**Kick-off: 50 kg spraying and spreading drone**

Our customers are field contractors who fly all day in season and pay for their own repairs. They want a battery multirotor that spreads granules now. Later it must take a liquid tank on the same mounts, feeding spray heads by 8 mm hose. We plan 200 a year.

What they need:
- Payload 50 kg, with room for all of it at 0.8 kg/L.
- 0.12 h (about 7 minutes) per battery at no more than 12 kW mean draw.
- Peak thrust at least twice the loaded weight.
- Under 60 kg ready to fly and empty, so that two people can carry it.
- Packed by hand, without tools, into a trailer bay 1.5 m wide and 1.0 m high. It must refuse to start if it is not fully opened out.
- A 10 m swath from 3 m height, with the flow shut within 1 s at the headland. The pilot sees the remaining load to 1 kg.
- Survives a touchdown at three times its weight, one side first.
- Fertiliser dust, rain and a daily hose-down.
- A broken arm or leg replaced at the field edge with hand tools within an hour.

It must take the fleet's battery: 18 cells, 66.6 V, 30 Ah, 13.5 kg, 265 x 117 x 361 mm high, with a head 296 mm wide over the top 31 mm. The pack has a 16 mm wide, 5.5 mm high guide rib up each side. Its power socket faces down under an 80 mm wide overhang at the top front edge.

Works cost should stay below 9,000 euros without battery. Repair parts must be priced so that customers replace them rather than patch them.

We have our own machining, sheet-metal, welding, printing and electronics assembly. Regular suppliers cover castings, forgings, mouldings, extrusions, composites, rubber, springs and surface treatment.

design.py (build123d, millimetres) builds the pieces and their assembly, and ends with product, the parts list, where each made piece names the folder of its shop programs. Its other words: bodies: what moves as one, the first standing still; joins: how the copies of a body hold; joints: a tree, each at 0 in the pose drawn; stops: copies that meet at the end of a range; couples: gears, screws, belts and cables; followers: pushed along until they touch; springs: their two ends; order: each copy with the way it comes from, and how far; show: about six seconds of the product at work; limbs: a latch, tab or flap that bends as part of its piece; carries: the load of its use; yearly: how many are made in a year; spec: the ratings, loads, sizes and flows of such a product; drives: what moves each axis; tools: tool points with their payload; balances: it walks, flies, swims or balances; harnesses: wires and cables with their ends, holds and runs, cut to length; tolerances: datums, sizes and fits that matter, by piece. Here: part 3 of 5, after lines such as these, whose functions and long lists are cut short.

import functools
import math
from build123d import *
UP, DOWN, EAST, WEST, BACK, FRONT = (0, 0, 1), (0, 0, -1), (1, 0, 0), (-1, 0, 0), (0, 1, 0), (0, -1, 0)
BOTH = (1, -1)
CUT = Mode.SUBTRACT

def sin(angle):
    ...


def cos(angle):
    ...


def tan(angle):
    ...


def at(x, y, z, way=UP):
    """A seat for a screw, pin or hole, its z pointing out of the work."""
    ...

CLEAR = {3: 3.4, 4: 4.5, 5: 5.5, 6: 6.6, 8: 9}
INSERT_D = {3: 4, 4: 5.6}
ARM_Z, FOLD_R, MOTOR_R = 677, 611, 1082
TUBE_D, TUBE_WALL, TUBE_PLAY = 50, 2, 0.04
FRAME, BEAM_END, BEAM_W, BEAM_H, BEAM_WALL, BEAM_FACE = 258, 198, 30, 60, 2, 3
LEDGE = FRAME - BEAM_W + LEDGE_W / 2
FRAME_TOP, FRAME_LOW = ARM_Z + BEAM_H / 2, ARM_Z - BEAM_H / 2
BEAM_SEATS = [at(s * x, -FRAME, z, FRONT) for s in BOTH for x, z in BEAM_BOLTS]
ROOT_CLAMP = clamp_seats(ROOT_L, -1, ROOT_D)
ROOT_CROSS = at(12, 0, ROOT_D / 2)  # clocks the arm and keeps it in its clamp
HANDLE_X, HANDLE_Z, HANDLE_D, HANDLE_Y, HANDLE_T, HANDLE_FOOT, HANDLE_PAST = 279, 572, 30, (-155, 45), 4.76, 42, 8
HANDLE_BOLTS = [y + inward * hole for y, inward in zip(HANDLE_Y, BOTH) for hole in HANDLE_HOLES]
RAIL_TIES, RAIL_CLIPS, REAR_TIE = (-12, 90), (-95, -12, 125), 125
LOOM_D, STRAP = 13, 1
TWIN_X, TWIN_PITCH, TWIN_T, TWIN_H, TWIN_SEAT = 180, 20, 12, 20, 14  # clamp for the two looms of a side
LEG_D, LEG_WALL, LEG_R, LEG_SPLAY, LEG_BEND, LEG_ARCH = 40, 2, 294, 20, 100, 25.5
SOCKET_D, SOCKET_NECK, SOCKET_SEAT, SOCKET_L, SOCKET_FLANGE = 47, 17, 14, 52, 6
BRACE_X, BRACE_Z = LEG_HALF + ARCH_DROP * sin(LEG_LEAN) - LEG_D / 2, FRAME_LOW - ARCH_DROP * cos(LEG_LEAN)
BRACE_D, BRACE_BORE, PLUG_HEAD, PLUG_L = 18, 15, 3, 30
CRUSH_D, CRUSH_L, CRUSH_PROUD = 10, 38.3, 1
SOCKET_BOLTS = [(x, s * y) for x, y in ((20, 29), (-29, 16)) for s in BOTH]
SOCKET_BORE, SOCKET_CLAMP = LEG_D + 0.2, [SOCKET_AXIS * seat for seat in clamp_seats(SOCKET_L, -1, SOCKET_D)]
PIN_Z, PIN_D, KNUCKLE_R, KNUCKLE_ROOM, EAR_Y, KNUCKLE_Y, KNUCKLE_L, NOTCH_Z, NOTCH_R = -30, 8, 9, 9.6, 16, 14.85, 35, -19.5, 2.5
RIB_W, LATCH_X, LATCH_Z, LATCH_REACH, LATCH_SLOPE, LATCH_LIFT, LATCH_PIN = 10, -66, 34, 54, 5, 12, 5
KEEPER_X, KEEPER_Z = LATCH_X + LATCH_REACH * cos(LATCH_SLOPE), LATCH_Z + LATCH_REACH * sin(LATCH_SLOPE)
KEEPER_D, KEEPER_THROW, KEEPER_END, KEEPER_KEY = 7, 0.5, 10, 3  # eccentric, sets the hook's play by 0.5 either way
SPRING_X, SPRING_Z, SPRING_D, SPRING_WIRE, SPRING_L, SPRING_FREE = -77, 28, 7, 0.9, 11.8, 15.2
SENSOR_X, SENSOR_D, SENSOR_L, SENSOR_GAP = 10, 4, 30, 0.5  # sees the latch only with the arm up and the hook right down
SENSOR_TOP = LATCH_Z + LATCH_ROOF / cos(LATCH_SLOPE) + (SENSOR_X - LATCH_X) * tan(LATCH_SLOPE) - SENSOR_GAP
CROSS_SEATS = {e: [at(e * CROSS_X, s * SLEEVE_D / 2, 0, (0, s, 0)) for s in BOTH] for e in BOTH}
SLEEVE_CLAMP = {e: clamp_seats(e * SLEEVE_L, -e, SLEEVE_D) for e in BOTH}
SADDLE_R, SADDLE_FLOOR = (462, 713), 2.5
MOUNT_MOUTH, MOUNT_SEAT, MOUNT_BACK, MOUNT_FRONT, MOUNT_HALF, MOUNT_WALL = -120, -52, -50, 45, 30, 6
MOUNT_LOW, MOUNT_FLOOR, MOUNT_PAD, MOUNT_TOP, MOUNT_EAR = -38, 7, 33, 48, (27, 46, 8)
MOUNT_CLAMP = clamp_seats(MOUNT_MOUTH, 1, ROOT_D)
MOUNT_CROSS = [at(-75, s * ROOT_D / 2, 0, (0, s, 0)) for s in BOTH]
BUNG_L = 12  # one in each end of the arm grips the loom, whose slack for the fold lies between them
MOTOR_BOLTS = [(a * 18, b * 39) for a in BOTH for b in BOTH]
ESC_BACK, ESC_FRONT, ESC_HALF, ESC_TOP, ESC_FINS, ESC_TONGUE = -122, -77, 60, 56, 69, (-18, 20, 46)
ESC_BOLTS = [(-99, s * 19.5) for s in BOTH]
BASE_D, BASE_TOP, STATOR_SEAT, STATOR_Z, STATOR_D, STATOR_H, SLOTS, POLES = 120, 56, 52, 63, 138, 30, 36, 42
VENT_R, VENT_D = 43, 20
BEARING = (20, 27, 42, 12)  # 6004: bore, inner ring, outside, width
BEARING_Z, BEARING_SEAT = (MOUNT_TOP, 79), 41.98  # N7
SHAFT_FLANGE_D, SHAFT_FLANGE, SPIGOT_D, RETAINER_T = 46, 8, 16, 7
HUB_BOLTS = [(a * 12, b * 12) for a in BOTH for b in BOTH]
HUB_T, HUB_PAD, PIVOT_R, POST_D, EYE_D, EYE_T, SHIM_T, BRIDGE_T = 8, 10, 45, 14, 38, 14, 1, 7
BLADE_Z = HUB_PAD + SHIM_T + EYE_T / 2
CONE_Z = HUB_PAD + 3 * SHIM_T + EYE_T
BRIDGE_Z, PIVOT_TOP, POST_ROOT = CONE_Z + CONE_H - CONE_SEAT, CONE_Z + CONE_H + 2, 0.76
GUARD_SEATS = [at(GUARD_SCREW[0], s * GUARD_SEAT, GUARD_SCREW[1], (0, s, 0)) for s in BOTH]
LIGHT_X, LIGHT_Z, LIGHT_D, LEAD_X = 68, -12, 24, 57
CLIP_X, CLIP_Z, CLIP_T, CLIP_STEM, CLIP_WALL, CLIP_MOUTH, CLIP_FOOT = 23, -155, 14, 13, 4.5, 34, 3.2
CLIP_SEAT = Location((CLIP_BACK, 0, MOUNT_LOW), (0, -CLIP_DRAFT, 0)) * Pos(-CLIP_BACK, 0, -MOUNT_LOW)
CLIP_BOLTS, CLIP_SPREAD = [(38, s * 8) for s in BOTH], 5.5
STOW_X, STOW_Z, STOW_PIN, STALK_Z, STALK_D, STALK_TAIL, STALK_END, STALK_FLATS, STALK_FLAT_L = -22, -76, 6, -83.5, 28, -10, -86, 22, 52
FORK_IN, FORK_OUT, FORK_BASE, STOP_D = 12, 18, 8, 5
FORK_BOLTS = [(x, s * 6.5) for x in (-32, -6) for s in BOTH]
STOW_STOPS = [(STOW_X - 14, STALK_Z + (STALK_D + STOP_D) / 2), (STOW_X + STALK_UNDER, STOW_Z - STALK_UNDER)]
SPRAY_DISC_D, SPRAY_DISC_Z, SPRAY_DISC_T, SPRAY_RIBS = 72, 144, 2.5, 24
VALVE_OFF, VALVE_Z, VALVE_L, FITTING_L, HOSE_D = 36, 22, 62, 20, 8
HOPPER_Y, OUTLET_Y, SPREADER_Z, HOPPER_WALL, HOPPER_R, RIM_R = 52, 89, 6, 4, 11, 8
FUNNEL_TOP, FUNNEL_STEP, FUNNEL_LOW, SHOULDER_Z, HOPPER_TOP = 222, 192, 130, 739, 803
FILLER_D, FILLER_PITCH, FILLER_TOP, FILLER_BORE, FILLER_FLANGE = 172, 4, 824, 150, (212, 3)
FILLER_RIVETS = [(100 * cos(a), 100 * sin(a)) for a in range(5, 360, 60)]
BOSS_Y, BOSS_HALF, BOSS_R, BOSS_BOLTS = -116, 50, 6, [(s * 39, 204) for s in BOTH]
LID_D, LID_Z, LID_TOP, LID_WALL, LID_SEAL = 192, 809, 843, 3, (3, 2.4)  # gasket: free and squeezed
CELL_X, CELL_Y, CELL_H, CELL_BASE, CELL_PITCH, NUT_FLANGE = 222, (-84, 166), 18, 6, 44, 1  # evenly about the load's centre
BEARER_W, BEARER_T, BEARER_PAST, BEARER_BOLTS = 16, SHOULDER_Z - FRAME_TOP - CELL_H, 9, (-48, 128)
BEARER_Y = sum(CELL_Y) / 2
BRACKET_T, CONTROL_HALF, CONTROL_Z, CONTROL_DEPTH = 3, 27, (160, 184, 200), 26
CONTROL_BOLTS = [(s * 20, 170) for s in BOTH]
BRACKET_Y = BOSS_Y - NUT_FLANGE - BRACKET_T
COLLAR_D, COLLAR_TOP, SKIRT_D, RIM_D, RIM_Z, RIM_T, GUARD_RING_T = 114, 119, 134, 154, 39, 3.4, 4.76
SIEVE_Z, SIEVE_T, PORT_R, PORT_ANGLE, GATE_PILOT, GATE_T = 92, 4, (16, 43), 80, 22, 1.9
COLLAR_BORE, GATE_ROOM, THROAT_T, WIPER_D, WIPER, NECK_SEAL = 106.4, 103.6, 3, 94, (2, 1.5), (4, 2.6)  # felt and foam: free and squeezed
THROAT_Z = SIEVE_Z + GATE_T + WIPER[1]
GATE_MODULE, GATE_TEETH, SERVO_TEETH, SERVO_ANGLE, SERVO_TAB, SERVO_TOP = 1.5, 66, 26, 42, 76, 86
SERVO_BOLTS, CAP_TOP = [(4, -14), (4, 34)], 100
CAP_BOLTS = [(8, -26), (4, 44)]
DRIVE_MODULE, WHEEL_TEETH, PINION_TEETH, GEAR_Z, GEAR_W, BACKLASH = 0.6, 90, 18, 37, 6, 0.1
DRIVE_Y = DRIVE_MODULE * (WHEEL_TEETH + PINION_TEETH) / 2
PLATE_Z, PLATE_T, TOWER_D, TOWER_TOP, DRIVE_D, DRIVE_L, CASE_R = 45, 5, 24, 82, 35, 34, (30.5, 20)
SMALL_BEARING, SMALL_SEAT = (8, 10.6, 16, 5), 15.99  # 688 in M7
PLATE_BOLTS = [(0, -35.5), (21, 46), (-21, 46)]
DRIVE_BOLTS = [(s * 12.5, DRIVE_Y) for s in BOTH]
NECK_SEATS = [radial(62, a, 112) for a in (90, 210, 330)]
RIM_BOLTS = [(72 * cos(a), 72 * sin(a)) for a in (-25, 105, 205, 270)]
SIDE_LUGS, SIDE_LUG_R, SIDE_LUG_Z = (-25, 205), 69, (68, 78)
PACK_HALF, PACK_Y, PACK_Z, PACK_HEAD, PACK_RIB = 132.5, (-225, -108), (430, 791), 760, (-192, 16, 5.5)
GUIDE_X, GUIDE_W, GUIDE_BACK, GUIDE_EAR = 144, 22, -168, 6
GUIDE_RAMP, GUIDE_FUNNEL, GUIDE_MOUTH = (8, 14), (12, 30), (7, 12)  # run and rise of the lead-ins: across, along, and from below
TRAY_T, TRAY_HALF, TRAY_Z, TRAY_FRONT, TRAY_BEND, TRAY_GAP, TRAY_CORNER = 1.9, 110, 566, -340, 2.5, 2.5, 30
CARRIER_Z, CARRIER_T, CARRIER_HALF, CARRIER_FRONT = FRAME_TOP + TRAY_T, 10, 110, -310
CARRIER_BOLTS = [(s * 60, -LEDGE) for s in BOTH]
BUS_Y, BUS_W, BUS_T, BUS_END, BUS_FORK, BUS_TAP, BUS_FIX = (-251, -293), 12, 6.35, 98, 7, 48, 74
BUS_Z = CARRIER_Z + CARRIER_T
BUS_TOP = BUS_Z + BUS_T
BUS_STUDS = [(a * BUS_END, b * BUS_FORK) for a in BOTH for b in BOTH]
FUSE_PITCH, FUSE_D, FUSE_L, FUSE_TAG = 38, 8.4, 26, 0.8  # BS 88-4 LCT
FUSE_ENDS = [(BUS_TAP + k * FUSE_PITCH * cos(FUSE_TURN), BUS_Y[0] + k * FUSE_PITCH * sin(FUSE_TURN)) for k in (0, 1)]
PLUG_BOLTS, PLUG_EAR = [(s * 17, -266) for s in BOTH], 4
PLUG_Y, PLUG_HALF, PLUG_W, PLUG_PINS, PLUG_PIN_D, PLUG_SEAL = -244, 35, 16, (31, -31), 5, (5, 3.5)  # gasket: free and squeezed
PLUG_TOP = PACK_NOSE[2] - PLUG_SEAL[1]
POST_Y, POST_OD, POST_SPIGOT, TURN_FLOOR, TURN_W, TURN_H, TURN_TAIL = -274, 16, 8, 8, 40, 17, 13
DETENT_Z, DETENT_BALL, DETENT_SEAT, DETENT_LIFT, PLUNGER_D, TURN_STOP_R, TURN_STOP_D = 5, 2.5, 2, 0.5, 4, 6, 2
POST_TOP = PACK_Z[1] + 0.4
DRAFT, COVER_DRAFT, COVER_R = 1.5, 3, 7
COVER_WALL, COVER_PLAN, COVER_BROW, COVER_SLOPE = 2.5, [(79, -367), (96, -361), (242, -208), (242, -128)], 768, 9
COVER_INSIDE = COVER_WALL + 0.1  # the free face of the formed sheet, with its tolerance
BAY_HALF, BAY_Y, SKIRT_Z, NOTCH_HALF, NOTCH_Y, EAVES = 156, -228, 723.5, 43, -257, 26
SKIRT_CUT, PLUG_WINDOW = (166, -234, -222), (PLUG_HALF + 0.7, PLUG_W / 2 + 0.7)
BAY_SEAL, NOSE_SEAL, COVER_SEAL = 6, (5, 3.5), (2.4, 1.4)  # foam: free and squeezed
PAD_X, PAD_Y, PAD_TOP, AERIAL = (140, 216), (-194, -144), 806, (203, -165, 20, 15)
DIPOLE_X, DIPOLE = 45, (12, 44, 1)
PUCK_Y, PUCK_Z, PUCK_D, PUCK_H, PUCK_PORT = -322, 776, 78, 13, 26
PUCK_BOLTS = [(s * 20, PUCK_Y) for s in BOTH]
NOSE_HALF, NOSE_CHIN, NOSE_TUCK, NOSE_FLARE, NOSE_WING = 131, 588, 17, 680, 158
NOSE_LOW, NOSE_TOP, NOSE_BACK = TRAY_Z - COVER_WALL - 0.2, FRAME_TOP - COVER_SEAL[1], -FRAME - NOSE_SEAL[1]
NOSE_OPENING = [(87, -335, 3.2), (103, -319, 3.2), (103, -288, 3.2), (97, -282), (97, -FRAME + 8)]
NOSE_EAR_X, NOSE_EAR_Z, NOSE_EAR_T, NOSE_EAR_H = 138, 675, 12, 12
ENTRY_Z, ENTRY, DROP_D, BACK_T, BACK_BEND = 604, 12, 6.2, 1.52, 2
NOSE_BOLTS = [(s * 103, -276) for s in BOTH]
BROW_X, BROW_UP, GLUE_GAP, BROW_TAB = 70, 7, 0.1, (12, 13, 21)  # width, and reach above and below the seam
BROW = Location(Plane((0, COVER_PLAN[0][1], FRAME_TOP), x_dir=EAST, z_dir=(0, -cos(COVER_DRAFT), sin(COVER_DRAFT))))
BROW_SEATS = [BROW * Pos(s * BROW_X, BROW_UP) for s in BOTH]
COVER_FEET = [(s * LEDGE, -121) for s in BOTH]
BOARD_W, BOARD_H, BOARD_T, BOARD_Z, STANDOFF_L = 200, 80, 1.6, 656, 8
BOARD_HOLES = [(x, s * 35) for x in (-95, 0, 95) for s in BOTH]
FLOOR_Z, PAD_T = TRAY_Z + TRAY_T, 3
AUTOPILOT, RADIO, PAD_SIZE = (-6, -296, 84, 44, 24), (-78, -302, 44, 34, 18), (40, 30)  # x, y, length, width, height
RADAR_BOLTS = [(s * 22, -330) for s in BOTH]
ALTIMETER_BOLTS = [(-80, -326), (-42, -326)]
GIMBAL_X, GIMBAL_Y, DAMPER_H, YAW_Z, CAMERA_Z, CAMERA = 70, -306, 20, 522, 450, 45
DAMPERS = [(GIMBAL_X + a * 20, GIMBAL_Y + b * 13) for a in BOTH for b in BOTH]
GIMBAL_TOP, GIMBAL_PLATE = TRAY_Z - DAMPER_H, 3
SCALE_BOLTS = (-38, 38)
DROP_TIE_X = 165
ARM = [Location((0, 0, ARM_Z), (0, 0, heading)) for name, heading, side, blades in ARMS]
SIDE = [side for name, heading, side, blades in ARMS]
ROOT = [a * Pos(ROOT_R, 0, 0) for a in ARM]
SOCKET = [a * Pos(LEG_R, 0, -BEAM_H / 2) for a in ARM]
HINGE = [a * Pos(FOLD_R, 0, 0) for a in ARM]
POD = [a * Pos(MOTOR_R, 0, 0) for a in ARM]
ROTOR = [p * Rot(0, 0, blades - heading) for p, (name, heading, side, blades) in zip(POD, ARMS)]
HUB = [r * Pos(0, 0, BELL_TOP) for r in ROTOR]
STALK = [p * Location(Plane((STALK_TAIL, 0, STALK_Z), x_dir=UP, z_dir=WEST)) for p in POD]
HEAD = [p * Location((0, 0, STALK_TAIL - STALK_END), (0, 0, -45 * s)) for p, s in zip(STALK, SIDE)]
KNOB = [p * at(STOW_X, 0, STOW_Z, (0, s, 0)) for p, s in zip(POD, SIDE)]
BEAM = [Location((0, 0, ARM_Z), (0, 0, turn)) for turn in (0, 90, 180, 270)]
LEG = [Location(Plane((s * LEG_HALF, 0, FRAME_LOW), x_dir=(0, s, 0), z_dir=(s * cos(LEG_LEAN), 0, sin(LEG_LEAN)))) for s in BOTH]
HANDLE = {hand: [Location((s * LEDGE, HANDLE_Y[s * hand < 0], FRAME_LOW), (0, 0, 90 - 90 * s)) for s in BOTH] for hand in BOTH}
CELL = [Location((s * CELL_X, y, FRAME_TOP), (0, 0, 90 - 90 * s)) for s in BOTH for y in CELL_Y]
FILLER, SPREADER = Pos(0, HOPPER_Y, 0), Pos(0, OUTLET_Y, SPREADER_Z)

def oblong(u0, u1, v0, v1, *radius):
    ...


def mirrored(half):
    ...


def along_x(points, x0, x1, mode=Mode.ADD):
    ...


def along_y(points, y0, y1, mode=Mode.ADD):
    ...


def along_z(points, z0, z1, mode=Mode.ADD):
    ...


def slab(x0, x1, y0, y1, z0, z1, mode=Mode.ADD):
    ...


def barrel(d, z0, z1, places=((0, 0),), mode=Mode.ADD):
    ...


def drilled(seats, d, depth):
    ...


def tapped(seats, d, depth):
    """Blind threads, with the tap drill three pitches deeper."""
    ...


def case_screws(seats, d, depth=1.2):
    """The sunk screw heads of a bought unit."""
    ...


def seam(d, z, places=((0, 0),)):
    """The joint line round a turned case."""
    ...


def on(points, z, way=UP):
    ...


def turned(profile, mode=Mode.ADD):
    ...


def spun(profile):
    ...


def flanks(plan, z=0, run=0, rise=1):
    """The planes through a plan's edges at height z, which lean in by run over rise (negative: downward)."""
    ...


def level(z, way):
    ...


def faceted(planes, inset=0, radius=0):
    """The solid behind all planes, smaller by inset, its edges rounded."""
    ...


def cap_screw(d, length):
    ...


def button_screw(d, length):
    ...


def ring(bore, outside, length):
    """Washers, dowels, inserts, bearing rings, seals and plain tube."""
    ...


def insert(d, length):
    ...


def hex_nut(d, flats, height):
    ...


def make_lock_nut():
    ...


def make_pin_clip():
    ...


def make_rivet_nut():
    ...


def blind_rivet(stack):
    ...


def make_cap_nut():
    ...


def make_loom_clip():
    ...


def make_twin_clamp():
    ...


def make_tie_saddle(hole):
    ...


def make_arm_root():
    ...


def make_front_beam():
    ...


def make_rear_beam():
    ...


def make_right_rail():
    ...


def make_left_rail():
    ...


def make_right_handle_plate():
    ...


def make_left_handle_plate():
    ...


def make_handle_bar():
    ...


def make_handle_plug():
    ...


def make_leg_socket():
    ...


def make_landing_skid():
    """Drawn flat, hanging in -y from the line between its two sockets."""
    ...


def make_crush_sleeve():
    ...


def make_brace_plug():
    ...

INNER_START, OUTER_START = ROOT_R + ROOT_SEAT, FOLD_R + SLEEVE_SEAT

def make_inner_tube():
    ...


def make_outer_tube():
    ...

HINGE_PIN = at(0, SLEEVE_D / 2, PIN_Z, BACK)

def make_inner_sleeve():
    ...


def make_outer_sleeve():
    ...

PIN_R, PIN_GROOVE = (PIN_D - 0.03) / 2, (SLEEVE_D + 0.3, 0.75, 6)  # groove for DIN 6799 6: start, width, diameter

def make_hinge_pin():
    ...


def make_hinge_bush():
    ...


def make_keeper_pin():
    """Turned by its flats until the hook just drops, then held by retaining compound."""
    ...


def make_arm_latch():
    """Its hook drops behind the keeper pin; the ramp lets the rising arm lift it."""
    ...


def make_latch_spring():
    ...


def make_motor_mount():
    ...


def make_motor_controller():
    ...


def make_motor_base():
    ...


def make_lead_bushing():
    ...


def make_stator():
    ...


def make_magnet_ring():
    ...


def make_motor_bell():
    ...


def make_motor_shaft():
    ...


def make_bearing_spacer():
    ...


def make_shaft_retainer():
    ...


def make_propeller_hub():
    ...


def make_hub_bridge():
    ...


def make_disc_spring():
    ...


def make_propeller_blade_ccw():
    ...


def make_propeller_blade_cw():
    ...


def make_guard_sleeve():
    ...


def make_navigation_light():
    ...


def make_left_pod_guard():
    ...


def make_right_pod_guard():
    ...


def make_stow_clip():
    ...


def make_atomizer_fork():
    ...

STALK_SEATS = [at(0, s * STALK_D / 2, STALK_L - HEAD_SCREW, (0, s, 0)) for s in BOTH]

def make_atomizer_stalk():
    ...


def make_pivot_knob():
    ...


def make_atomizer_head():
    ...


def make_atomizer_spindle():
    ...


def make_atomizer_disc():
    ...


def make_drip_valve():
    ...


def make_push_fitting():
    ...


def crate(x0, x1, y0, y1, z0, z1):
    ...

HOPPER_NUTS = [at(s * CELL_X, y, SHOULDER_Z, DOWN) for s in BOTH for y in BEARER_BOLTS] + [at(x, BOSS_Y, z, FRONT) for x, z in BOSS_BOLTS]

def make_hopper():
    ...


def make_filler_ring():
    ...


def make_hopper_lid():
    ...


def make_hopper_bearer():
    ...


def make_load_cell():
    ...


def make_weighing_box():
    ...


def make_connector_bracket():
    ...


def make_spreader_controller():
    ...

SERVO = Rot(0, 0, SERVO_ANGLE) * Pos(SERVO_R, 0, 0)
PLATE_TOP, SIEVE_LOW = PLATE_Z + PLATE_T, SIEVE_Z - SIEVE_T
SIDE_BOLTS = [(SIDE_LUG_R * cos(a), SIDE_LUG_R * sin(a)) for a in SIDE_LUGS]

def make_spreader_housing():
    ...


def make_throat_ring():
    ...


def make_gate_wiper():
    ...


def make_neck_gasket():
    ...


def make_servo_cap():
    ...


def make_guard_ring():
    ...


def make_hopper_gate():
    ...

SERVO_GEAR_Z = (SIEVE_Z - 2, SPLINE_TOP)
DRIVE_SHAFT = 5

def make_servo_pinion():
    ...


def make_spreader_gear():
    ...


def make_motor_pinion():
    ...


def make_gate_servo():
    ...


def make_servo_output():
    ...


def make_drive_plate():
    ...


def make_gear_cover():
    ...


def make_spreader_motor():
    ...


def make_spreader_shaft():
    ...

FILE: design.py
def make_pack_guide():
    rib_y, rib_w, rib_h = PACK_RIB
    face, low, half = BEAM_W - FRAME, FRAME_LOW - GUIDE_EAR, GUIDE_W / 2
    with BuildPart() as guide:  # grooved on both faces, so that one piece serves left and right
        along_x([(face - 12, low), (GUIDE_BACK, low), (GUIDE_BACK, PACK_HEAD), (face + 3, PACK_HEAD), (face + 3, FRAME_TOP + GUIDE_EAR, 3.5), (face - 12, FRAME_TOP + GUIDE_EAR),
                 (face - 12, FRAME_TOP), (face + 4, FRAME_TOP, 3.4), (face + 4, FRAME_TOP - 7, 3.4), (face, FRAME_TOP - 7), (face, FRAME_LOW + 7), (face + 4, FRAME_LOW + 7, 3.4),
                 (face + 4, FRAME_LOW, 3.4), (face - 12, FRAME_LOW)], -half, half)
        side = rib_w / 2 + 0.3
        groove = mirrored([(side + GUIDE_MOUTH[0], low), (side, low + GUIDE_MOUTH[1]), (side, PACK_HEAD - GUIDE_FUNNEL[1]), (side + GUIDE_FUNNEL[0], PACK_HEAD)])
        for s in BOTH:
            along_x([(rib_y + y, z) for y, z in groove], s * (half - rib_h), s * half, CUT)
            along_y([(s * half, PACK_HEAD - GUIDE_RAMP[1]), (s * half, PACK_HEAD), (s * (half - GUIDE_RAMP[0]), PACK_HEAD)], face, GUIDE_BACK, CUT)
        barrel(CLEAR[4], low, PACK_HEAD, [(0, -LEDGE)], CUT)
    return guide.part


BUS_FIXES = [(s * BUS_FIX, y) for y in BUS_Y for s in BOTH]
CARRIER_INSERTS = on(BUS_FIXES + PLUG_BOLTS, BUS_Z) + on(FUSE_ENDS[1:], BUS_TOP)


def make_power_carrier():
    middle = sum(BUS_Y) / 2
    with BuildPart() as carrier:
        along_z(oblong(-CARRIER_HALF, CARRIER_HALF, CARRIER_FRONT, BEAM_W - FRAME, 5), CARRIER_Z, BUS_Z)
        for s in BOTH:  # barriers between the poles, each with a post; the right one carries the fuse
            with BuildSketch(Plane((0, middle, BUS_Z))) as barrier:
                Polygon(*oblong(*sorted((s * 40, s * CARRIER_HALF)), -1.5, 1.5), align=None)
                with Locations((s * FUSE_ENDS[1][0], 0)):
                    Circle(6)
                fillet([v for v in barrier.vertices() if abs(abs(v.X) - FUSE_ENDS[1][0]) < 6], 3.5)
            extrude(amount=BUS_T)
        drilled(on([(x, y + v) for y in BUS_Y for x, v in BUS_STUDS + [(s * BUS_TAP, 0) for s in BOTH]], BUS_Z), 7, 6)
        drilled(CARRIER_INSERTS, INSERT_D[4], 8)
        drilled(on(CARRIER_BOLTS, BUS_Z), CLEAR[4], CARRIER_T)
        drilled(on(CARRIER_BOLTS, BUS_Z), 8.5, CARRIER_T - 4)
        drilled([at(0, POST_Y, BUS_Z)], CLEAR[5], CARRIER_T)
    return carrier.part


def make_busbar():
    half, pad = BUS_W / 2, BUS_FORK + 7
    with BuildPart() as bar:
        along_z(mirrored([(BUS_END - 8, -half, 3), (BUS_END - 8, -pad, 3), (BUS_END + 7, -pad, 3), (BUS_END + 7, pad, 3), (BUS_END - 8, pad, 3), (BUS_END - 8, half, 3)]), 0, BUS_T)
        barrel(5, 0, BUS_T, BUS_STUDS + [(-BUS_TAP, 0)], CUT)
        barrel(4, 0, BUS_T, [(BUS_TAP, 0)], CUT)
        barrel(CLEAR[4], 0, BUS_T, [(s * BUS_FIX, 0) for s in BOTH], CUT)
    return bar.part


POST_END = POST_TOP + TURN_FLOOR + 0.5
POST_PROFILE = [(0, BUS_Z), (POST_OD / 2, BUS_Z), (POST_OD / 2, POST_TOP), (POST_SPIGOT / 2, POST_TOP), (POST_SPIGOT / 2, POST_END), (0, POST_END)]


def make_latch_post():
    with BuildPart() as post:
        turned(POST_PROFILE)
        tapped([at(0, 0, BUS_Z, DOWN)], 5, 12)
        tapped([at(0, 0, POST_END)], 4, 13)
        drilled([at(0, POST_SPIGOT / 2, POST_TOP + DETENT_Z, BACK)], DETENT_SEAT, POST_SPIGOT)  # the detent's seats, shut and open
        drilled([at(TURN_STOP_R, 0, POST_TOP)], TURN_STOP_D - 0.02, 6)
    return post.part


def make_turn_button():
    """Its long end lies over the battery's plug; a pin in the curved slot stops it there, and half a turn on."""
    inner, outer, end = POST_SPIGOT / 2, TURN_STOP_R + TURN_STOP_D / 2 + 0.3, TURN_STOP_D / 2
    with BuildPart() as button:
        with BuildSketch():
            Circle(TURN_TAIL)
            with Locations((0, 21)):
                RectangleRounded(TURN_W, 18, 5)
            Polygon(*mirrored([(TURN_TAIL * cos(-22), TURN_TAIL * sin(-22)), (TURN_W / 2 - 5 + 5 * cos(-22), 17 + 5 * sin(-22))]), align=None)
        extrude(amount=TURN_H)
        chamfer(button.edges().group_by(Axis.Z)[-1], 1.5)
        chamfer(button.edges().group_by(Axis.Z)[0], 0.8)
        barrel(POST_SPIGOT + 0.3, 0, TURN_H, mode=CUT)
        barrel(14, TURN_FLOOR, TURN_H, mode=CUT)
        with BuildSketch():
            Circle(outer)
            with Locations((0, end)):
                Rectangle(TURN_W, TURN_W, align=(Align.CENTER, Align.MIN), mode=CUT)
        extrude(amount=3.4, mode=CUT)
        drilled([at(0, 30, DETENT_Z, BACK)], PLUNGER_D + 0.1, 30 - inner)
    return button.part


BALL_Y = POST_SPIGOT / 2 + DETENT_BALL / 2 - DETENT_LIFT


def make_ball_plunger():
    with BuildPart() as plunger:
        barrel(PLUNGER_D, 0, 5)
        barrel(DETENT_BALL + 0.1, 0, 3.5, mode=CUT)
    return plunger.part


def make_plunger_ball():
    with BuildPart() as ball:
        Sphere(DETENT_BALL / 2)
    return ball.part


# ======== Nose

TRAY_WALL = -FRAME - TRAY_T
BOARD = Location(Plane((0, -FRAME - TRAY_GAP - STANDOFF_L, BOARD_Z), x_dir=EAST, z_dir=FRONT))
FLOOR_HOLES = DAMPERS + RADAR_BOLTS + ALTIMETER_BOLTS
FLOOR_PORT, FLOOR_PORT_D = (70, -279), 16


def make_avionics_tray():
    outer = TRAY_BEND + TRAY_T
    with BuildPart() as tray:
        along_x([(BEAM_W - FRAME, FRAME_TOP), (BEAM_W - FRAME, CARRIER_Z), (TRAY_WALL - TRAY_GAP, CARRIER_Z, outer), (TRAY_WALL - TRAY_GAP, FLOOR_Z, TRAY_BEND), (TRAY_FRONT, FLOOR_Z),
                 (TRAY_FRONT, TRAY_Z), (-FRAME - TRAY_GAP, TRAY_Z, outer), (-FRAME - TRAY_GAP, FRAME_TOP, TRAY_BEND)], -TRAY_HALF, TRAY_HALF)
        for s in BOTH:
            along_z([(s * TRAY_HALF, TRAY_FRONT), (s * TRAY_HALF, TRAY_FRONT + TRAY_CORNER), (s * (TRAY_HALF - TRAY_CORNER), TRAY_FRONT)], TRAY_Z, FLOOR_Z, CUT)
        drilled(on(CARRIER_BOLTS, CARRIER_Z), CLEAR[4], TRAY_T)
        drilled([BOARD * Pos(x, y) for x, y in BOARD_HOLES], 4.2, STANDOFF_L)
        drilled(on(FLOOR_HOLES, FLOOR_Z), CLEAR[3], TRAY_T)
        drilled(on(NOSE_BOLTS, FLOOR_Z), 5.4, TRAY_T)
        drilled(on([FLOOR_PORT], FLOOR_Z), FLOOR_PORT_D, TRAY_T)
    return tray.part


def make_grommet():
    r = FLOOR_PORT_D / 2
    with BuildPart() as grommet:
        turned([(r - 2, -1.5), (r + 1.5, -1.5), (r + 1.5, 0), (r, 0), (r, TRAY_T), (r + 1.5, TRAY_T), (r + 1.5, TRAY_T + 1.5), (r - 2, TRAY_T + 1.5)])
    return grommet.part


def make_hub_board():
    with BuildPart() as board:
        along_z(oblong(-BOARD_W / 2, BOARD_W / 2, -BOARD_H / 2, BOARD_H / 2), 0, BOARD_T)
        barrel(3.2, 0, BOARD_T, BOARD_HOLES, CUT)
    return board.part


def nose_side(z):
    return NOSE_HALF + (z - NOSE_CHIN) * tan(DRAFT)


@functools.cache
def nose_body(inset):
    """The formed skin, or with inset the room within; it stands a wall's thickness inside the top cover, and flares out to it."""
    walls = [p.offset(-COVER_WALL) for p in flanks(mirrored(COVER_PLAN), NOSE_TOP, tan(DRAFT), -1)]
    sides = oblong(-NOSE_HALF, NOSE_HALF, -2 * FRAME, 0)
    set_back = COVER_WALL + (NOSE_TOP - NOSE_CHIN) * tan(DRAFT)
    chin = (NOSE_CHIN, NOSE_TUCK, NOSE_LOW - NOSE_CHIN)
    front_chin = [p.offset(-set_back * math.hypot(p.z_dir.X, p.z_dir.Y)) for p in flanks(mirrored(COVER_PLAN), *chin)]
    top = level(NOSE_TOP + 20, UP)
    with BuildPart() as body:
        add(faceted(walls + front_chin + flanks(sides, NOSE_CHIN, tan(DRAFT), -1) + flanks(sides, *chin) + [level(NOSE_LOW, DOWN), top], inset, COVER_R))
        add(faceted(walls + flanks(sides, NOSE_FLARE, NOSE_HALF - NOSE_WING, NOSE_TOP - NOSE_FLARE) + [level(NOSE_FLARE - 15, DOWN), top], inset, COVER_R))
        slab(-FRAME, FRAME, -400, -100, NOSE_TOP - COVER_WALL + inset, NOSE_TOP + 30)
        fillet(body.edges(Select.NEW), 3 + inset)
    return body.part


def make_nose_cover():
    with BuildPart() as nose:
        add(nose_body(0))
        add(nose_body(COVER_WALL), mode=CUT)
        along_z(mirrored(COVER_PLAN), NOSE_LOW - 1, FRAME_TOP, Mode.INTERSECT)
        slab(-FRAME, FRAME, NOSE_BACK, 0, NOSE_LOW - 1, FRAME_TOP, CUT)
        along_z(mirrored(NOSE_OPENING), NOSE_LOW - 1, TRAY_Z + 1.5, CUT)
        slab(TRAY_HALF, NOSE_WING, NOSE_BACK - ENTRY, NOSE_BACK, ENTRY_Z - ENTRY / 2, ENTRY_Z + ENTRY / 2, CUT)
        drilled(on(NOSE_BOLTS, NOSE_LOW, DOWN), CLEAR[4], COVER_WALL)
    return nose.part


def make_nose_ear():
    wall, r = nose_side(NOSE_EAR_Z) - NOSE_EAR_X, NOSE_EAR_H / 2
    with BuildPart() as ear:
        along_y([(wall, -r), (r, -r, r - 0.5), (r, r, r - 0.5), (wall, r)], -NOSE_EAR_T / 2, NOSE_EAR_T / 2)
        drilled([at(0, NOSE_EAR_T / 2, 0, BACK)], CLEAR[3], NOSE_EAR_T)
    return ear.part


def make_brow_tab():
    (width, up, down), front = BROW_TAB, COVER_PLAN[0][1] + COVER_INSIDE
    glued = [(COVER_PLAN[0][1] + 2 * COVER_WALL + GLUE_GAP + (NOSE_TOP - z) * tan(DRAFT), z) for z in (FRAME_TOP - 1, FRAME_TOP - down)]
    with BuildPart() as tab:  # takes a screw of the top cover
        along_x([*glued, (front + 5, FRAME_TOP - down), (front + 7, FRAME_TOP), (front + 7, FRAME_TOP + up), *[(front + z * tan(COVER_DRAFT), FRAME_TOP + z) for z in (up, 1)]], -width / 2, width / 2)
        drilled([BROW * Pos(0, BROW_UP)], INSERT_D[3], 12)
    return tab.part


def make_cable_entry():
    half = ENTRY / 2
    with BuildPart() as grommet:  # slit
        slab(-COVER_WALL, 0, -half, half, -half, half)
        for x in (0, -COVER_WALL - 1.5):
            along_x(oblong(-half - 1.5, half - 1.5, -half - 1.5, half + 1.5, 1), x, x + 1.5)
        barrel(DROP_D, -half, half, [at(0, 0, 0, EAST)], CUT)
    return grommet.part


def make_back_plate():
    half, back, under = NOSE_HALF + 1, BEAM_W - FRAME, FRAME_LOW - BACK_T
    with BuildPart() as plate:  # closes the nose under the beam
        along_x([(-FRAME, NOSE_LOW), (BACK_T - FRAME, NOSE_LOW), (BACK_T - FRAME, under, BACK_BEND), (back, under), (back, FRAME_LOW), (-FRAME, FRAME_LOW, BACK_BEND + BACK_T)], -half, half)
        along_y(mirrored([(NOSE_HALF - NOSE_TUCK, NOSE_LOW), (NOSE_HALF, NOSE_CHIN), (half, FRAME_LOW - 20), (half, FRAME_LOW)]), -FRAME, back, Mode.INTERSECT)
        drilled(on(CARRIER_BOLTS, FRAME_LOW), CLEAR[4], BACK_T)
    return plate.part


def make_nose_gasket():
    knee, end, band = NOSE_FLARE + 2, BEAM_END - 6, 7
    half = [(NOSE_HALF - NOSE_TUCK, NOSE_LOW), (NOSE_HALF, NOSE_CHIN), (nose_side(knee), knee), (NOSE_WING - 3, FRAME_TOP - 5), (end, FRAME_TOP - 5), (end, FRAME_TOP),
            (NOSE_WING - 9, FRAME_TOP), (nose_side(knee) - band, knee + 3), (NOSE_HALF - band, NOSE_CHIN + 2), (TRAY_HALF - 1, FLOOR_Z + 0.5)]
    with BuildPart() as gasket:
        along_z(mirrored(half), 0, NOSE_SEAL[0])
    return gasket.part


def make_cover_seal():
    with BuildPart() as tape:
        along_z(mirrored(COVER_PLAN), FRAME_TOP - COVER_SEAL[0], FRAME_TOP)
        add(faceted(flanks(mirrored(COVER_PLAN)), 3), mode=CUT)
        slab(-FRAME, FRAME, -FRAME - NOSE_SEAL[0], 0, FRAME_LOW, FRAME_TOP, CUT)
    return tape.part


def roof_z(y):
    return COVER_BROW + (y - COVER_PLAN[0][1]) * tan(COVER_SLOPE)


def hollow(half, front, z, lean):
    """A recess of the top cover that is open to the rear."""
    return flanks(oblong(-half, half, front, 0), z, lean, -1) + [level(z, DOWN)]

@functools.cache
def cover_body(inset):
    """The formed skin, or with inset the room within; both go on below the trim line."""
    front, slope, lean, seat = COVER_PLAN[0][1], (-sin(COVER_SLOPE), cos(COVER_SLOPE)), tan(COVER_DRAFT), PUCK_D / 2 - 0.4 * inset
    eaves = [Plane((s * COVER_PLAN[2][0], front, COVER_BROW - EAVES), z_dir=(s * 1.2, *slope)) for s in BOTH]
    pads = [faceted(flanks(oblong(*sorted(s * x for x in PAD_X), *PAD_Y), PAD_TOP, 1, 3) + [level(PAD_TOP, UP), level(PAD_TOP - 22, DOWN)], inset, COVER_R) for s in BOTH]
    feet = [faceted(crate(*sorted((x - 20 * s, x + 6 * s)), y - 20, y + 8, FRAME_TOP - 20, FRAME_TOP + COVER_WALL), inset, 4) for s, (x, y) in zip(BOTH, COVER_FEET)]
    with BuildPart() as body:
        add(faceted(flanks(mirrored(COVER_PLAN), FRAME_TOP, lean) + eaves + [level(FRAME_TOP - 35, DOWN), Plane((0, front, COVER_BROW), z_dir=(0, *slope))], inset, COVER_R))
        for lump in pads + feet:
            add(lump)
            fillet(body.edges(Select.NEW), 2.5 + inset)
        add(faceted(flanks(oblong(-BAY_HALF, BAY_HALF, BAY_Y, 0), FRAME_TOP, lean, -1) + [level(FRAME_LOW, DOWN)], -inset, 5), mode=CUT)
        fillet(body.edges(Select.NEW), 5.5 - inset)
        # the flat for receiver and latch post, and the step under the battery's plug
        add(faceted(hollow(PUCK_D / 2 - 1, 2 * front, PUCK_Z, 3), -inset), mode=CUT)
        add(faceted(hollow(NOTCH_HALF, NOTCH_Y, PLUG_TOP, lean), -inset, 3), mode=CUT)
        fillet(body.edges(Select.NEW), 4 - inset)
        add(Pos(0, PUCK_Y, PUCK_Z - inset) * spun([(0, -11), (seat + 2, -11), (seat - 10, 0), (0, 0)]))
    return body.part


def make_top_cover():
    (skirt_x, *skirt_y), (window_x, window_y) = SKIRT_CUT, PLUG_WINDOW
    with BuildPart() as cover:
        add(cover_body(0))
        add(cover_body(COVER_WALL), mode=CUT)
        split(bisect_by=level(FRAME_TOP, UP))
        slab(-skirt_x, skirt_x, *skirt_y, FRAME_LOW, SKIRT_Z, CUT)
        along_z(oblong(-window_x, window_x, PLUG_Y - window_y, PLUG_Y + window_y, 3.2), PLUG_TOP - COVER_WALL - 1, PLUG_TOP, CUT)
        drilled(on(COVER_FEET, FRAME_TOP + COVER_WALL), CLEAR[4], COVER_WALL)
        drilled(on(PUCK_BOLTS, PUCK_Z) + BROW_SEATS, CLEAR[3], COVER_WALL)
        drilled([at(0, PUCK_Y, PUCK_Z)], PUCK_PORT, COVER_WALL)
        drilled([at(0, POST_Y, PUCK_Z)], POST_OD + 1.4, COVER_WALL)
        drilled([at(s * AERIAL[0], AERIAL[1], PAD_TOP) for s in BOTH], 8.4, COVER_WALL)
    return cover.part


def make_bay_seal():
    """A foam bulkhead on the front beam: it lies over carrier, guide ears and loom clamps, and the cover presses on it; a notch passes each aerial lead."""
    roof, wall, ear, clamp = roof_z(BAY_Y) - 2.3, 215.5, GUIDE_X - GUIDE_W / 2, TWIN_X + TWIN_PITCH
    half = [(CARRIER_HALF, BUS_Z), (CARRIER_HALF, FRAME_TOP), (ear, FRAME_TOP), (ear, FRAME_TOP + GUIDE_EAR), (ear + GUIDE_W, FRAME_TOP + GUIDE_EAR), (ear + GUIDE_W, FRAME_TOP),
            (TWIN_X - TWIN_PITCH, FRAME_TOP), (TWIN_X - TWIN_PITCH, FRAME_TOP + TWIN_H), (clamp, FRAME_TOP + TWIN_H), (clamp, FRAME_TOP), (wall, FRAME_TOP),
            (wall - 6, roof, 4), (187, roof), (187, roof - 6), (183, roof - 6), (183, roof), (BAY_HALF + 5.5, roof), (BAY_HALF + 1, SKIRT_Z + 1.5)]
    with BuildPart() as seal:
        along_z(mirrored(half), 0, BAY_SEAL)
    return seal.part


def make_dipole():
    with BuildPart() as strip:
        Box(*DIPOLE, align=(Align.CENTER, Align.MIN, Align.MAX))
    return strip.part


def make_aerial():
    with BuildPart() as aerial:
        turned([(0, -10), (4, -10), (4, 0), (AERIAL[2] / 2, 0), (AERIAL[2] / 2, AERIAL[3], 2), (0, AERIAL[3])])
    return aerial.part


def make_gnss_receiver():
    with BuildPart() as puck:
        turned([(0, 0), (PUCK_D / 2, 0), (PUCK_D / 2, PUCK_H, 7), (0, PUCK_H)])
        drilled([at(x, 0, 0, DOWN) for x, y in PUCK_BOLTS], 3, 7)
    return puck.part


def cased(length, width, height):
    with BuildPart() as case:
        along_z(oblong(-length / 2, length / 2, -width / 2, width / 2, 3), 0, height)
    return case.part


def make_damping_pad():
    return cased(*PAD_SIZE, PAD_T)


def make_obstacle_radar():
    with BuildPart() as radar:
        along_y(oblong(-34, 34, FLOOR_Z, FLOOR_Z + 60, 5), RADAR_BOLTS[0][1] - 8, RADAR_BOLTS[0][1] + 6)
        drilled(on(RADAR_BOLTS, FLOOR_Z, DOWN), 3, 8)
    return radar.part


def make_height_radar():
    with BuildPart() as radar:
        along_z(oblong(-90, -30, -331, -284, 6), TRAY_Z - 16, TRAY_Z)
        drilled(on(ALTIMETER_BOLTS, TRAY_Z), 3, 8)
    return radar.part


def make_gimbal_damper():
    with BuildPart() as damper:
        turned([(0, 0), (6, 0), (6, 3), (4.5, 4), (8.5, DAMPER_H / 2, 5), (4.5, DAMPER_H - 4), (6, DAMPER_H - 3), (6, DAMPER_H), (0, DAMPER_H)])
        drilled([at(0, 0, DAMPER_H), at(0, 0, 0, DOWN)], 3, 7.5)
    return damper.part


ROLL_Y, PITCH_X = 40, -13


def make_gimbal_base():
    with BuildPart() as base:
        along_z(oblong(-28, 28, -20, 20, 7), GIMBAL_TOP - GIMBAL_PLATE, GIMBAL_TOP)
        barrel(36, YAW_Z, GIMBAL_TOP)
        barrel(10.1, YAW_Z, YAW_Z + 10, mode=CUT)
        drilled([at(x - GIMBAL_X, y - GIMBAL_Y, GIMBAL_TOP) for x, y in DAMPERS], CLEAR[3], GIMBAL_PLATE)
    return base.part


def make_gimbal_yaw_arm():
    with BuildPart() as arm:
        barrel(36, YAW_Z - 16, YAW_Z - 0.5)
        seam(36, YAW_Z - 5)
        barrel(10, YAW_Z - 1, YAW_Z + 10)
        along_x([(0, YAW_Z - 8), (0, YAW_Z - 16), (ROLL_Y + 10, YAW_Z - 16, 14), (ROLL_Y + 10, CAMERA_Z), (ROLL_Y + 18, CAMERA_Z), (ROLL_Y + 18, YAW_Z - 8, 22)], -16, 16)
        barrel(34, 0.5, 18, [at(0, ROLL_Y, CAMERA_Z, BACK)])
        barrel(10.1, 0, 10, [at(0, ROLL_Y, CAMERA_Z, BACK)], CUT)
    return arm.part


def make_gimbal_roll_arm():
    with BuildPart() as arm:
        barrel(34, -6, 0, [at(0, ROLL_Y, CAMERA_Z, BACK)])
        barrel(10, 0, 10, [at(0, ROLL_Y, CAMERA_Z, BACK)])
        along_z([(0, ROLL_Y), (PITCH_X - 31, ROLL_Y, 16), (PITCH_X - 31, 0), (PITCH_X - 24, 0), (PITCH_X - 24, ROLL_Y - 6, 10), (0, ROLL_Y - 6)], CAMERA_Z - 11, CAMERA_Z + 11)
        barrel(34, 0.5, 33, [at(PITCH_X, 0, CAMERA_Z, WEST)])
        for z in (12, 22):
            seam(34, z, [at(PITCH_X, 0, CAMERA_Z, WEST)])
        barrel(10.1, 0, 10, [at(PITCH_X, 0, CAMERA_Z, WEST)], CUT)
    return arm.part


def make_camera():
    lens = at(PITCH_X + CAMERA / 2, -CAMERA / 2, CAMERA_Z, FRONT)
    with BuildPart() as camera:
        slab(PITCH_X, PITCH_X + CAMERA, -CAMERA / 2, CAMERA / 2, CAMERA_Z - CAMERA / 2, CAMERA_Z + CAMERA / 2)
        fillet(camera.edges(), 3)
        barrel(10, 0, 10, [at(PITCH_X, 0, CAMERA_Z, WEST)])
        barrel(20, 0, 7, [lens])
        barrel(14, 5, 7, [lens], CUT)
        case_screws([lens * Pos(a * 17, b * 17) for a in BOTH for b in BOTH], 3)
    return camera.part


# ======== Assembly

SADDLES = [a * Location((r, s * TUBE_D / 2, 0), (-90 * s, 0, 0)) for a, s in zip(ARM, SIDE) for r in SADDLE_R]
FRAME_SADDLES = [*[Location((s * LEDGE, y, FRAME_TOP), (0, 0, 90)) for s in BOTH for y in RAIL_TIES], *[Pos(s * REAR_TIE, LEDGE, FRAME_TOP) for s in BOTH],
                 Location((DROP_TIE_X, -LEDGE, FRAME_LOW), (180, 0, 90))]
TWINS = [Pos(s * TWIN_X, -LEDGE, FRAME_TOP) for s in BOTH]
FEED_SEATS = on(FUSE_ENDS, BUS_TOP + FUSE_TAG) + [at(BUS_TAP, BUS_Y[1], BUS_TOP)]
DIPOLES = [BROW * Pos(s * DIPOLE_X, 6, -COVER_INSIDE) for s in BOTH]
CABLE_ENTRY = Location((nose_side(ENTRY_Z), NOSE_BACK - ENTRY / 2, ENTRY_Z), (0, DRAFT, 0))
LOOM_CLIPS = [Location((s * LEDGE, y, FRAME_LOW), (0, 0, 90 + 90 * s)) for s in BOTH for y in RAIL_CLIPS]
BRACE_SEATS = [at(s * (BRACE_X + LEG_D + CRUSH_PROUD), 0, BRACE_Z, (s, 0, 0)) for s in BOTH]
PIVOTS = [h * Rot(0, 0, turn) * Pos(PIVOT_R, 0, 0) for h in HUB for turn in (0, 180)]
LATCH = [h * Location((LATCH_X, 0, LATCH_Z), (0, -LATCH_SLOPE, 0)) for h in HINGE]
VALVE = [h * Pos(VALVE_OFF, 0, VALVE_Z) for h in HEAD]
FITTINGS = [v * Rot(turn, 0, 0) * Pos(0, 0, VALVE_L / 2) for v in VALVE for turn in (0, 180)]
SERVO_GEAR = SPREADER * SERVO * Rot(0, 0, 180 + (180 + SERVO_ANGLE * GATE_TEETH) / SERVO_TEETH)
MOTOR_GEAR = SPREADER * Pos(0, DRIVE_Y, 0) * Rot(0, 0, 270 + (180 + 90 * WHEEL_TEETH) / PINION_TEETH)

if __name__ == "__main__":
    def copies(piece, places, seats=(Location(),)):
        return [place * seat * piece for place in places for seat in seats]

    assembly = Compound(children=[
        BEAM[0] * make_front_beam(),  # Front beam-1
        BEAM[1] * make_right_rail(),  # Right rail-1
        BEAM[2] * make_rear_beam(),  # Rear beam-1
        BEAM[3] * make_left_rail(),  # Left rail-1
        *copies(make_arm_root(), ROOT),  # Arm root
        *copies(button_screw(6, 12), BEAM, BEAM_SEATS),  # Frame screw with thread lock
        *copies(make_leg_socket(), SOCKET),  # Leg socket
        *copies(cap_screw(5, 16), SOCKET, on(SOCKET_BOLTS, -SOCKET_FLANGE, DOWN)),  # Leg socket screw
        *copies(make_landing_skid(), LEG),  # Landing skid
        *copies(cap_screw(5, 20), SOCKET, SOCKET_CLAMP),  # Leg clamp screw
        at(PLUG_HEAD - BRACE_X, 0, BRACE_Z, EAST) * ring(BRACE_BORE, BRACE_D, 2 * (BRACE_X - PLUG_HEAD)),  # Brace tube-1
        *copies(make_brace_plug(), [at(s * BRACE_X, 0, BRACE_Z, (s, 0, 0)) for s in BOTH]),  # Brace plug
        *copies(make_crush_sleeve(), BRACE_SEATS),  # Crush sleeve
        *copies(button_screw(6, 50), BRACE_SEATS),  # Brace bolt
        *copies(make_right_handle_plate(), HANDLE[1]),  # Right handle plate
        *copies(make_left_handle_plate(), HANDLE[-1]),  # Left handle plate
        *copies(make_handle_bar(), [at(s * HANDLE_X, HANDLE_Y[0] - HANDLE_PAST, HANDLE_Z, BACK) for s in BOTH]),  # Handle bar
        *copies(make_handle_plug(), [at(s * HANDLE_X, y - e * HANDLE_PAST, HANDLE_Z, (0, -e, 0)) for s in BOTH for y, e in zip(HANDLE_Y, BOTH)]),  # Handle plug
        *copies(button_screw(4, 12), [at(s * LEDGE, y, FRAME_LOW - HANDLE_T, DOWN) for s in BOTH for y in HANDLE_BOLTS]),  # Handle screw

        *copies(make_inner_tube(), [a * Location((INNER_START, 0, 0), (90 - 90 * s, 0, 0)) for a, s in zip(ARM, SIDE)]),  # Inner tube
        *copies(make_outer_tube(), [a * Location((OUTER_START, 0, 0), (90 - 90 * s, 0, 0)) for a, s in zip(ARM, SIDE)]),  # Outer tube
        *copies(make_inner_sleeve(), HINGE),  # Inner sleeve
        *copies(make_outer_sleeve(), HINGE),  # Outer sleeve
        *copies(make_hinge_bush(), HINGE, [at(0, s * KNUCKLE_Y, PIN_Z, (0, s, 0)) for s in BOTH]),  # Hinge bush
        *copies(make_hinge_pin(), HINGE, [HINGE_PIN]),  # Hinge pin
        *copies(make_pin_clip(), HINGE, [HINGE_PIN * Pos(0, 0, -PIN_GROOVE[0] - PIN_GROOVE[1])]),  # Pin clip
        *copies(make_arm_latch(), LATCH),  # Arm latch
        *copies(ring(0, LATCH_PIN, 20), HINGE, [at(LATCH_X, -10, LATCH_Z, BACK)]),  # Latch pin
        *copies(make_keeper_pin(), HINGE, [Location(Plane((KEEPER_X, 0, KEEPER_Z - KEEPER_THROW), x_dir=UP, z_dir=BACK))]),  # Keeper pin
        *copies(make_latch_spring(), HINGE, [Pos(SPRING_X, 0, SPRING_Z)]),  # Latch spring
        *copies(ring(0, SENSOR_D, SENSOR_L), HINGE, [at(SENSOR_X, 0, SENSOR_TOP, DOWN)]),  # Arm lock sensor
        *copies(cap_screw(5, 20), ROOT, ROOT_CLAMP),  # Root clamp screw
        *copies(button_screw(4, 6), ROOT, [ROOT_CROSS]),  # Root cross screw
        *copies(cap_screw(5, 20), HINGE, SLEEVE_CLAMP[-1] + SLEEVE_CLAMP[1]),  # Sleeve clamp screw
        *copies(button_screw(3, 6), HINGE, CROSS_SEATS[-1] + CROSS_SEATS[1]),  # Sleeve cross screw
        *copies(make_tie_saddle(4), SADDLES),  # Arm saddle
        *copies(blind_rivet(SADDLE_FLOOR + TUBE_WALL), SADDLES, [Pos(0, 0, SADDLE_FLOOR)]),  # Saddle rivet
        *copies(ring(LOOM_D, TUBE_D - 2 * TUBE_WALL + 0.4, BUNG_L), ARM, [at(INNER_START, 0, 0, EAST), at(MOTOR_R + MOUNT_SEAT, 0, 0, WEST)]),  # Loom bung

        *copies(make_motor_mount(), POD),  # Motor mount
        *copies(cap_screw(5, 20), POD, MOUNT_CLAMP),  # Mount clamp screw
        *copies(button_screw(3, 6), POD, MOUNT_CROSS),  # Mount cross screw
        *copies(make_motor_controller(), POD),  # Motor controller
        *copies(cap_screw(4, 30), POD, on(ESC_BOLTS, ESC_TOP)),  # Controller screw
        *copies(make_motor_base(), POD),  # Motor base
        *copies(cap_screw(5, 16), POD, on(MOTOR_BOLTS, MOUNT_TOP - MOUNT_EAR[2], DOWN)),  # Motor screw
        *copies(make_lead_bushing(), POD, [Pos(VENT_R, 0, BASE_TOP)]),  # Lead bushing
        *copies(make_stator(), POD),  # Motor stator
        *copies(ring(BEARING[1] + 0.2, *BEARING[2:]), POD, [Pos(0, 0, z) for z in BEARING_Z]),  # Motor bearing outer
        *copies(ring(*BEARING[:2], BEARING[3]), POD, [Pos(0, 0, z) for z in BEARING_Z]),  # Motor bearing inner
        *copies(make_bearing_spacer(), POD),  # Bearing spacer
        *copies(make_motor_shaft(), ROTOR),  # Motor shaft
        *copies(make_shaft_retainer(), POD),  # Shaft retainer
        *copies(cap_screw(8, 20), POD, [at(0, 0, MOUNT_TOP - RETAINER_T, DOWN)]),  # Retainer screw with thread lock
        *copies(make_magnet_ring(), ROTOR),  # Motor rotor
        *copies(make_motor_bell(), ROTOR),  # Motor bell
        *copies(make_propeller_hub(), HUB),  # Propeller hub
        *copies(cap_screw(5, 20), HUB, on(HUB_BOLTS, HUB_T)),  # Hub screw
        *copies(ring(POST_D + 1.5, EYE_D - 2, SHIM_T), PIVOTS, [Pos(0, 0, z) for z in (HUB_PAD, CONE_Z - 2 * SHIM_T)]),  # Pivot friction washer
        *copies(ring(POST_D + 0.2, EYE_D - 2, SHIM_T), PIVOTS, [Pos(0, 0, CONE_Z - SHIM_T)]),  # Pivot thrust washer
        *copies(make_disc_spring(), PIVOTS, [Pos(0, 0, CONE_Z)]),  # Pivot disc spring
        *copies(make_propeller_blade_ccw(), [p for k, p in enumerate(PIVOTS) if SIDE[k // 2] < 0], [Pos(0, 0, BLADE_Z)]),  # Propeller blade CCW
        *copies(make_propeller_blade_cw(), [p for k, p in enumerate(PIVOTS) if SIDE[k // 2] > 0], [Pos(0, 0, BLADE_Z)]),  # Propeller blade CW
        *copies(make_hub_bridge(), HUB, [Pos(0, 0, BRIDGE_Z)]),  # Hub bridge
        *copies(cap_screw(8, 16), PIVOTS, [Pos(0, 0, BRIDGE_Z + BRIDGE_T)]),  # Pivot screw
        *copies(make_left_pod_guard(), POD),  # Left pod guard
        *copies(make_right_pod_guard(), POD),  # Right pod guard
        *copies(make_guard_sleeve(), POD, GUARD_SEATS),  # Guard sleeve
        *copies(button_screw(4, 16), POD, [seat * Pos(0, 0, 1) for seat in GUARD_SEATS]),  # Guard screw
        *copies(make_navigation_light(), POD, [at(LIGHT_X, 0, LIGHT_Z, EAST)]),  # Navigation light
        *copies(make_stow_clip(), POD, [CLIP_SEAT]),  # Stow clip
        *copies(button_screw(4, 10), POD, on(CLIP_BOLTS, MOUNT_LOW - CLIP_FOOT, DOWN)),  # Clip screw

        *copies(make_atomizer_fork(), POD),  # Atomizer fork
        *copies(button_screw(4, 16), POD, on(FORK_BOLTS, MOUNT_LOW - FORK_BASE, DOWN)),  # Fork screw
        *copies(ring(0, STOP_D, 2 * FORK_OUT), POD, [at(x, -FORK_OUT, z, BACK) for x, z in STOW_STOPS]),  # Stop pin
        *copies(make_atomizer_stalk(), STALK),  # Atomizer stalk
        *copies(ring(STOW_PIN + 0.4, 18, FORK_IN - STALK_FLATS / 2), KNOB, [Pos(0, 0, z) for z in (STALK_FLATS / 2, -FORK_IN)]),  # Stalk friction washer
        *copies(make_pivot_knob(), KNOB, [Pos(0, 0, FORK_OUT)]),  # Pivot knob
        *copies(make_lock_nut(), KNOB, [at(0, 0, -FORK_OUT, DOWN)]),  # Pivot nut
        *copies(make_atomizer_head(), HEAD),  # Atomizer motor
        *copies(button_screw(3, 8), STALK, STALK_SEATS),  # Stalk screw
        *copies(make_atomizer_spindle(), HEAD),  # Atomizer spindle
        *copies(make_atomizer_disc(), HEAD, [Pos(0, 0, SPRAY_DISC_Z)]),  # Atomizer disc
        *copies(button_screw(3, 8), HEAD, [Pos(0, 0, SPRAY_DISC_Z + SPRAY_DISC_T)]),  # Atomizer disc screw
        *copies(make_drip_valve(), [v * Rot(0, 0, -45 * s) for v, s in zip(VALVE, SIDE)]),  # Drip valve
        *copies(make_push_fitting(), FITTINGS),  # Push fitting
        *copies(ring(HOSE_D + 0.2, 19, 3), FITTINGS, [Pos(0, 0, FITTING_L)]),  # Release collet

        make_hopper(),  # Hopper-1
        FILLER * make_filler_ring(),  # Filler ring-1
        *copies(blind_rivet(FILLER_FLANGE[1] + HOPPER_WALL), [FILLER], on(FILLER_RIVETS, HOPPER_TOP + FILLER_FLANGE[1])),  # Filler rivet
        FILLER * make_hopper_lid(),  # Hopper lid-1
        FILLER * Pos(0, 0, FILLER_TOP + LID_SEAL[1] - LID_SEAL[0]) * ring(FILLER_D - 12, FILLER_D, LID_SEAL[0]),  # Lid gasket-1
        *copies(make_rivet_nut(), HOPPER_NUTS),  # Rivet nut
        *copies(make_load_cell(), CELL),  # Load cell
        *copies(button_screw(4, 12), CELL, [at(LEDGE - CELL_X, s * CELL_PITCH / 2, CELL_BASE) for s in BOTH]),  # Load cell screw
        *copies(make_hopper_bearer(), [Pos(s * CELL_X, BEARER_Y, FRAME_TOP + CELL_H) for s in BOTH]),  # Hopper bearer
        *copies(cap_screw(5, 25), HOPPER_NUTS[:4], [Pos(0, 0, BEARER_T)]),  # Bearer screw
        *copies(cap_screw(5, 25), CELL, [at(0, 0, CELL_H + BEARER_T)]),  # Hopper screw
        Pos(0, LEDGE, FRAME_TOP) * make_weighing_box(),  # Weighing box-1
        *copies(button_screw(4, 12), [at(x, LEDGE, FRAME_TOP + CELL_BASE) for x in SCALE_BOLTS]),  # Weighing box screw
        *copies(make_tie_saddle(CLEAR[4]), FRAME_SADDLES),  # Frame saddle
        *copies(button_screw(4, 8), FRAME_SADDLES, [Pos(0, 0, SADDLE_FLOOR)]),  # Frame saddle screw
        *copies(make_loom_clip(), LOOM_CLIPS),  # Loom clip
        *copies(button_screw(4, 8), LOOM_CLIPS, [at(0, 0, -STRAP, DOWN)]),  # Loom clip screw
        *copies(make_twin_clamp(), TWINS),  # Twin clamp
        *copies(cap_screw(4, 20), TWINS, [Pos(0, 0, TWIN_SEAT)]),  # Twin clamp screw
        make_connector_bracket(),  # Connector bracket-1
        *copies(button_screw(5, 12), [at(x, BRACKET_Y, z, FRONT) for x, z in BOSS_BOLTS]),  # Bracket screw
        make_spreader_controller(),  # Spreader controller-1
        *copies(button_screw(3, 8), [at(x, BRACKET_Y + BRACKET_T, z, BACK) for x, z in CONTROL_BOLTS]),  # Spreader controller screw

        SPREADER * make_spreader_housing(),  # Spreader housing-1
        *copies(insert(4, 6), [SPREADER], NECK_SEATS),  # Neck insert
        *copies(button_screw(4, 16), [SPREADER], NECK_SEATS),  # Neck screw
        *copies(insert(3, 4), [SPREADER], on(PLATE_BOLTS, PLATE_TOP, DOWN) + [SERVO * p for p in on(SERVO_BOLTS + CAP_BOLTS, SERVO_TAB)]),  # Housing insert
        SPREADER * Pos(0, 0, RIM_Z - GUARD_RING_T) * make_guard_ring(),  # Guard ring-1
        *copies(button_screw(4, 12), [SPREADER], on(RIM_BOLTS, RIM_Z - GUARD_RING_T, DOWN)),  # Guard ring screw
        *copies(make_cap_nut(), [SPREADER], on(RIM_BOLTS, RIM_Z + RIM_T)),  # Guard ring nut
        *copies(button_screw(4, 16), [SPREADER], on(SIDE_BOLTS, SIDE_LUG_Z[1])),  # Side lug screw
        *copies(hex_nut(4, 7, 3.2), [SPREADER], on(SIDE_BOLTS, SIDE_LUG_Z[0], DOWN)),  # Side lug nut
        SPREADER * make_throat_ring(),  # Throat ring-1
        SPREADER * Pos(0, 0, THROAT_Z - WIPER[0]) * make_gate_wiper(),  # Gate wiper-1
        SPREADER * Pos(0, 0, THROAT_Z + THROAT_T) * make_neck_gasket(),  # Neck gasket-1
        SPREADER * Pos(0, 0, SIEVE_Z) * make_hopper_gate(),  # Hopper gate-1
        SPREADER * SERVO * make_gate_servo(),  # Gate servo-1
        SERVO_GEAR * make_servo_output(),  # Servo output-1
        SERVO_GEAR * make_servo_pinion(),  # Servo pinion-1
        SERVO_GEAR * Pos(0, 0, SERVO_GEAR_Z[1]) * ring(3.2, 7, 0.5),  # Servo pinion washer-1
        SERVO_GEAR * Pos(0, 0, SERVO_GEAR_Z[1] + 0.5) * button_screw(3, 8),  # Servo pinion screw-1
        SPREADER * make_servo_cap(),  # Servo cap-1
        *copies(button_screw(3, 8), [SPREADER * SERVO], on(SERVO_BOLTS + CAP_BOLTS, SERVO_TAB + 3)),  # Servo screw
        SPREADER * make_drive_plate(),  # Drive plate-1
        *copies(ring(SMALL_BEARING[1] + 0.2, *SMALL_BEARING[2:]), [SPREADER], [Pos(0, 0, z) for z in (PLATE_Z, TOWER_TOP - SMALL_BEARING[3])]),  # Spreader bearing outer
        *copies(ring(*SMALL_BEARING[:2], SMALL_BEARING[3]), [SPREADER], [Pos(0, 0, z) for z in (PLATE_Z, TOWER_TOP - SMALL_BEARING[3])]),  # Spreader bearing inner
        SPREADER * make_spreader_shaft(),  # Spreader shaft-1
        SPREADER * make_spreader_gear(),  # Spreader gear-1
        SPREADER * Pos(0, DRIVE_Y, 0) * make_spreader_motor(),  # Spreader motor-1
        SPREADER * Pos(0, DRIVE_Y, GEAR_Z) * ring(0, DRIVE_SHAFT, PLATE_TOP + 20 - GEAR_Z),  # Spreader motor shaft-1

        MOTOR_GEAR * make_motor_pinion(),  # Motor pinion-1
        *copies(button_screw(3, 10), [SPREADER], on(DRIVE_BOLTS, PLATE_Z, DOWN)),  # Spreader motor screw
        SPREADER * make_gear_cover(),  # Gear cover-1
        *copies(button_screw(3, 12), [SPREADER], on(PLATE_BOLTS, PLATE_Z - 3, DOWN)),  # Gear cover screw
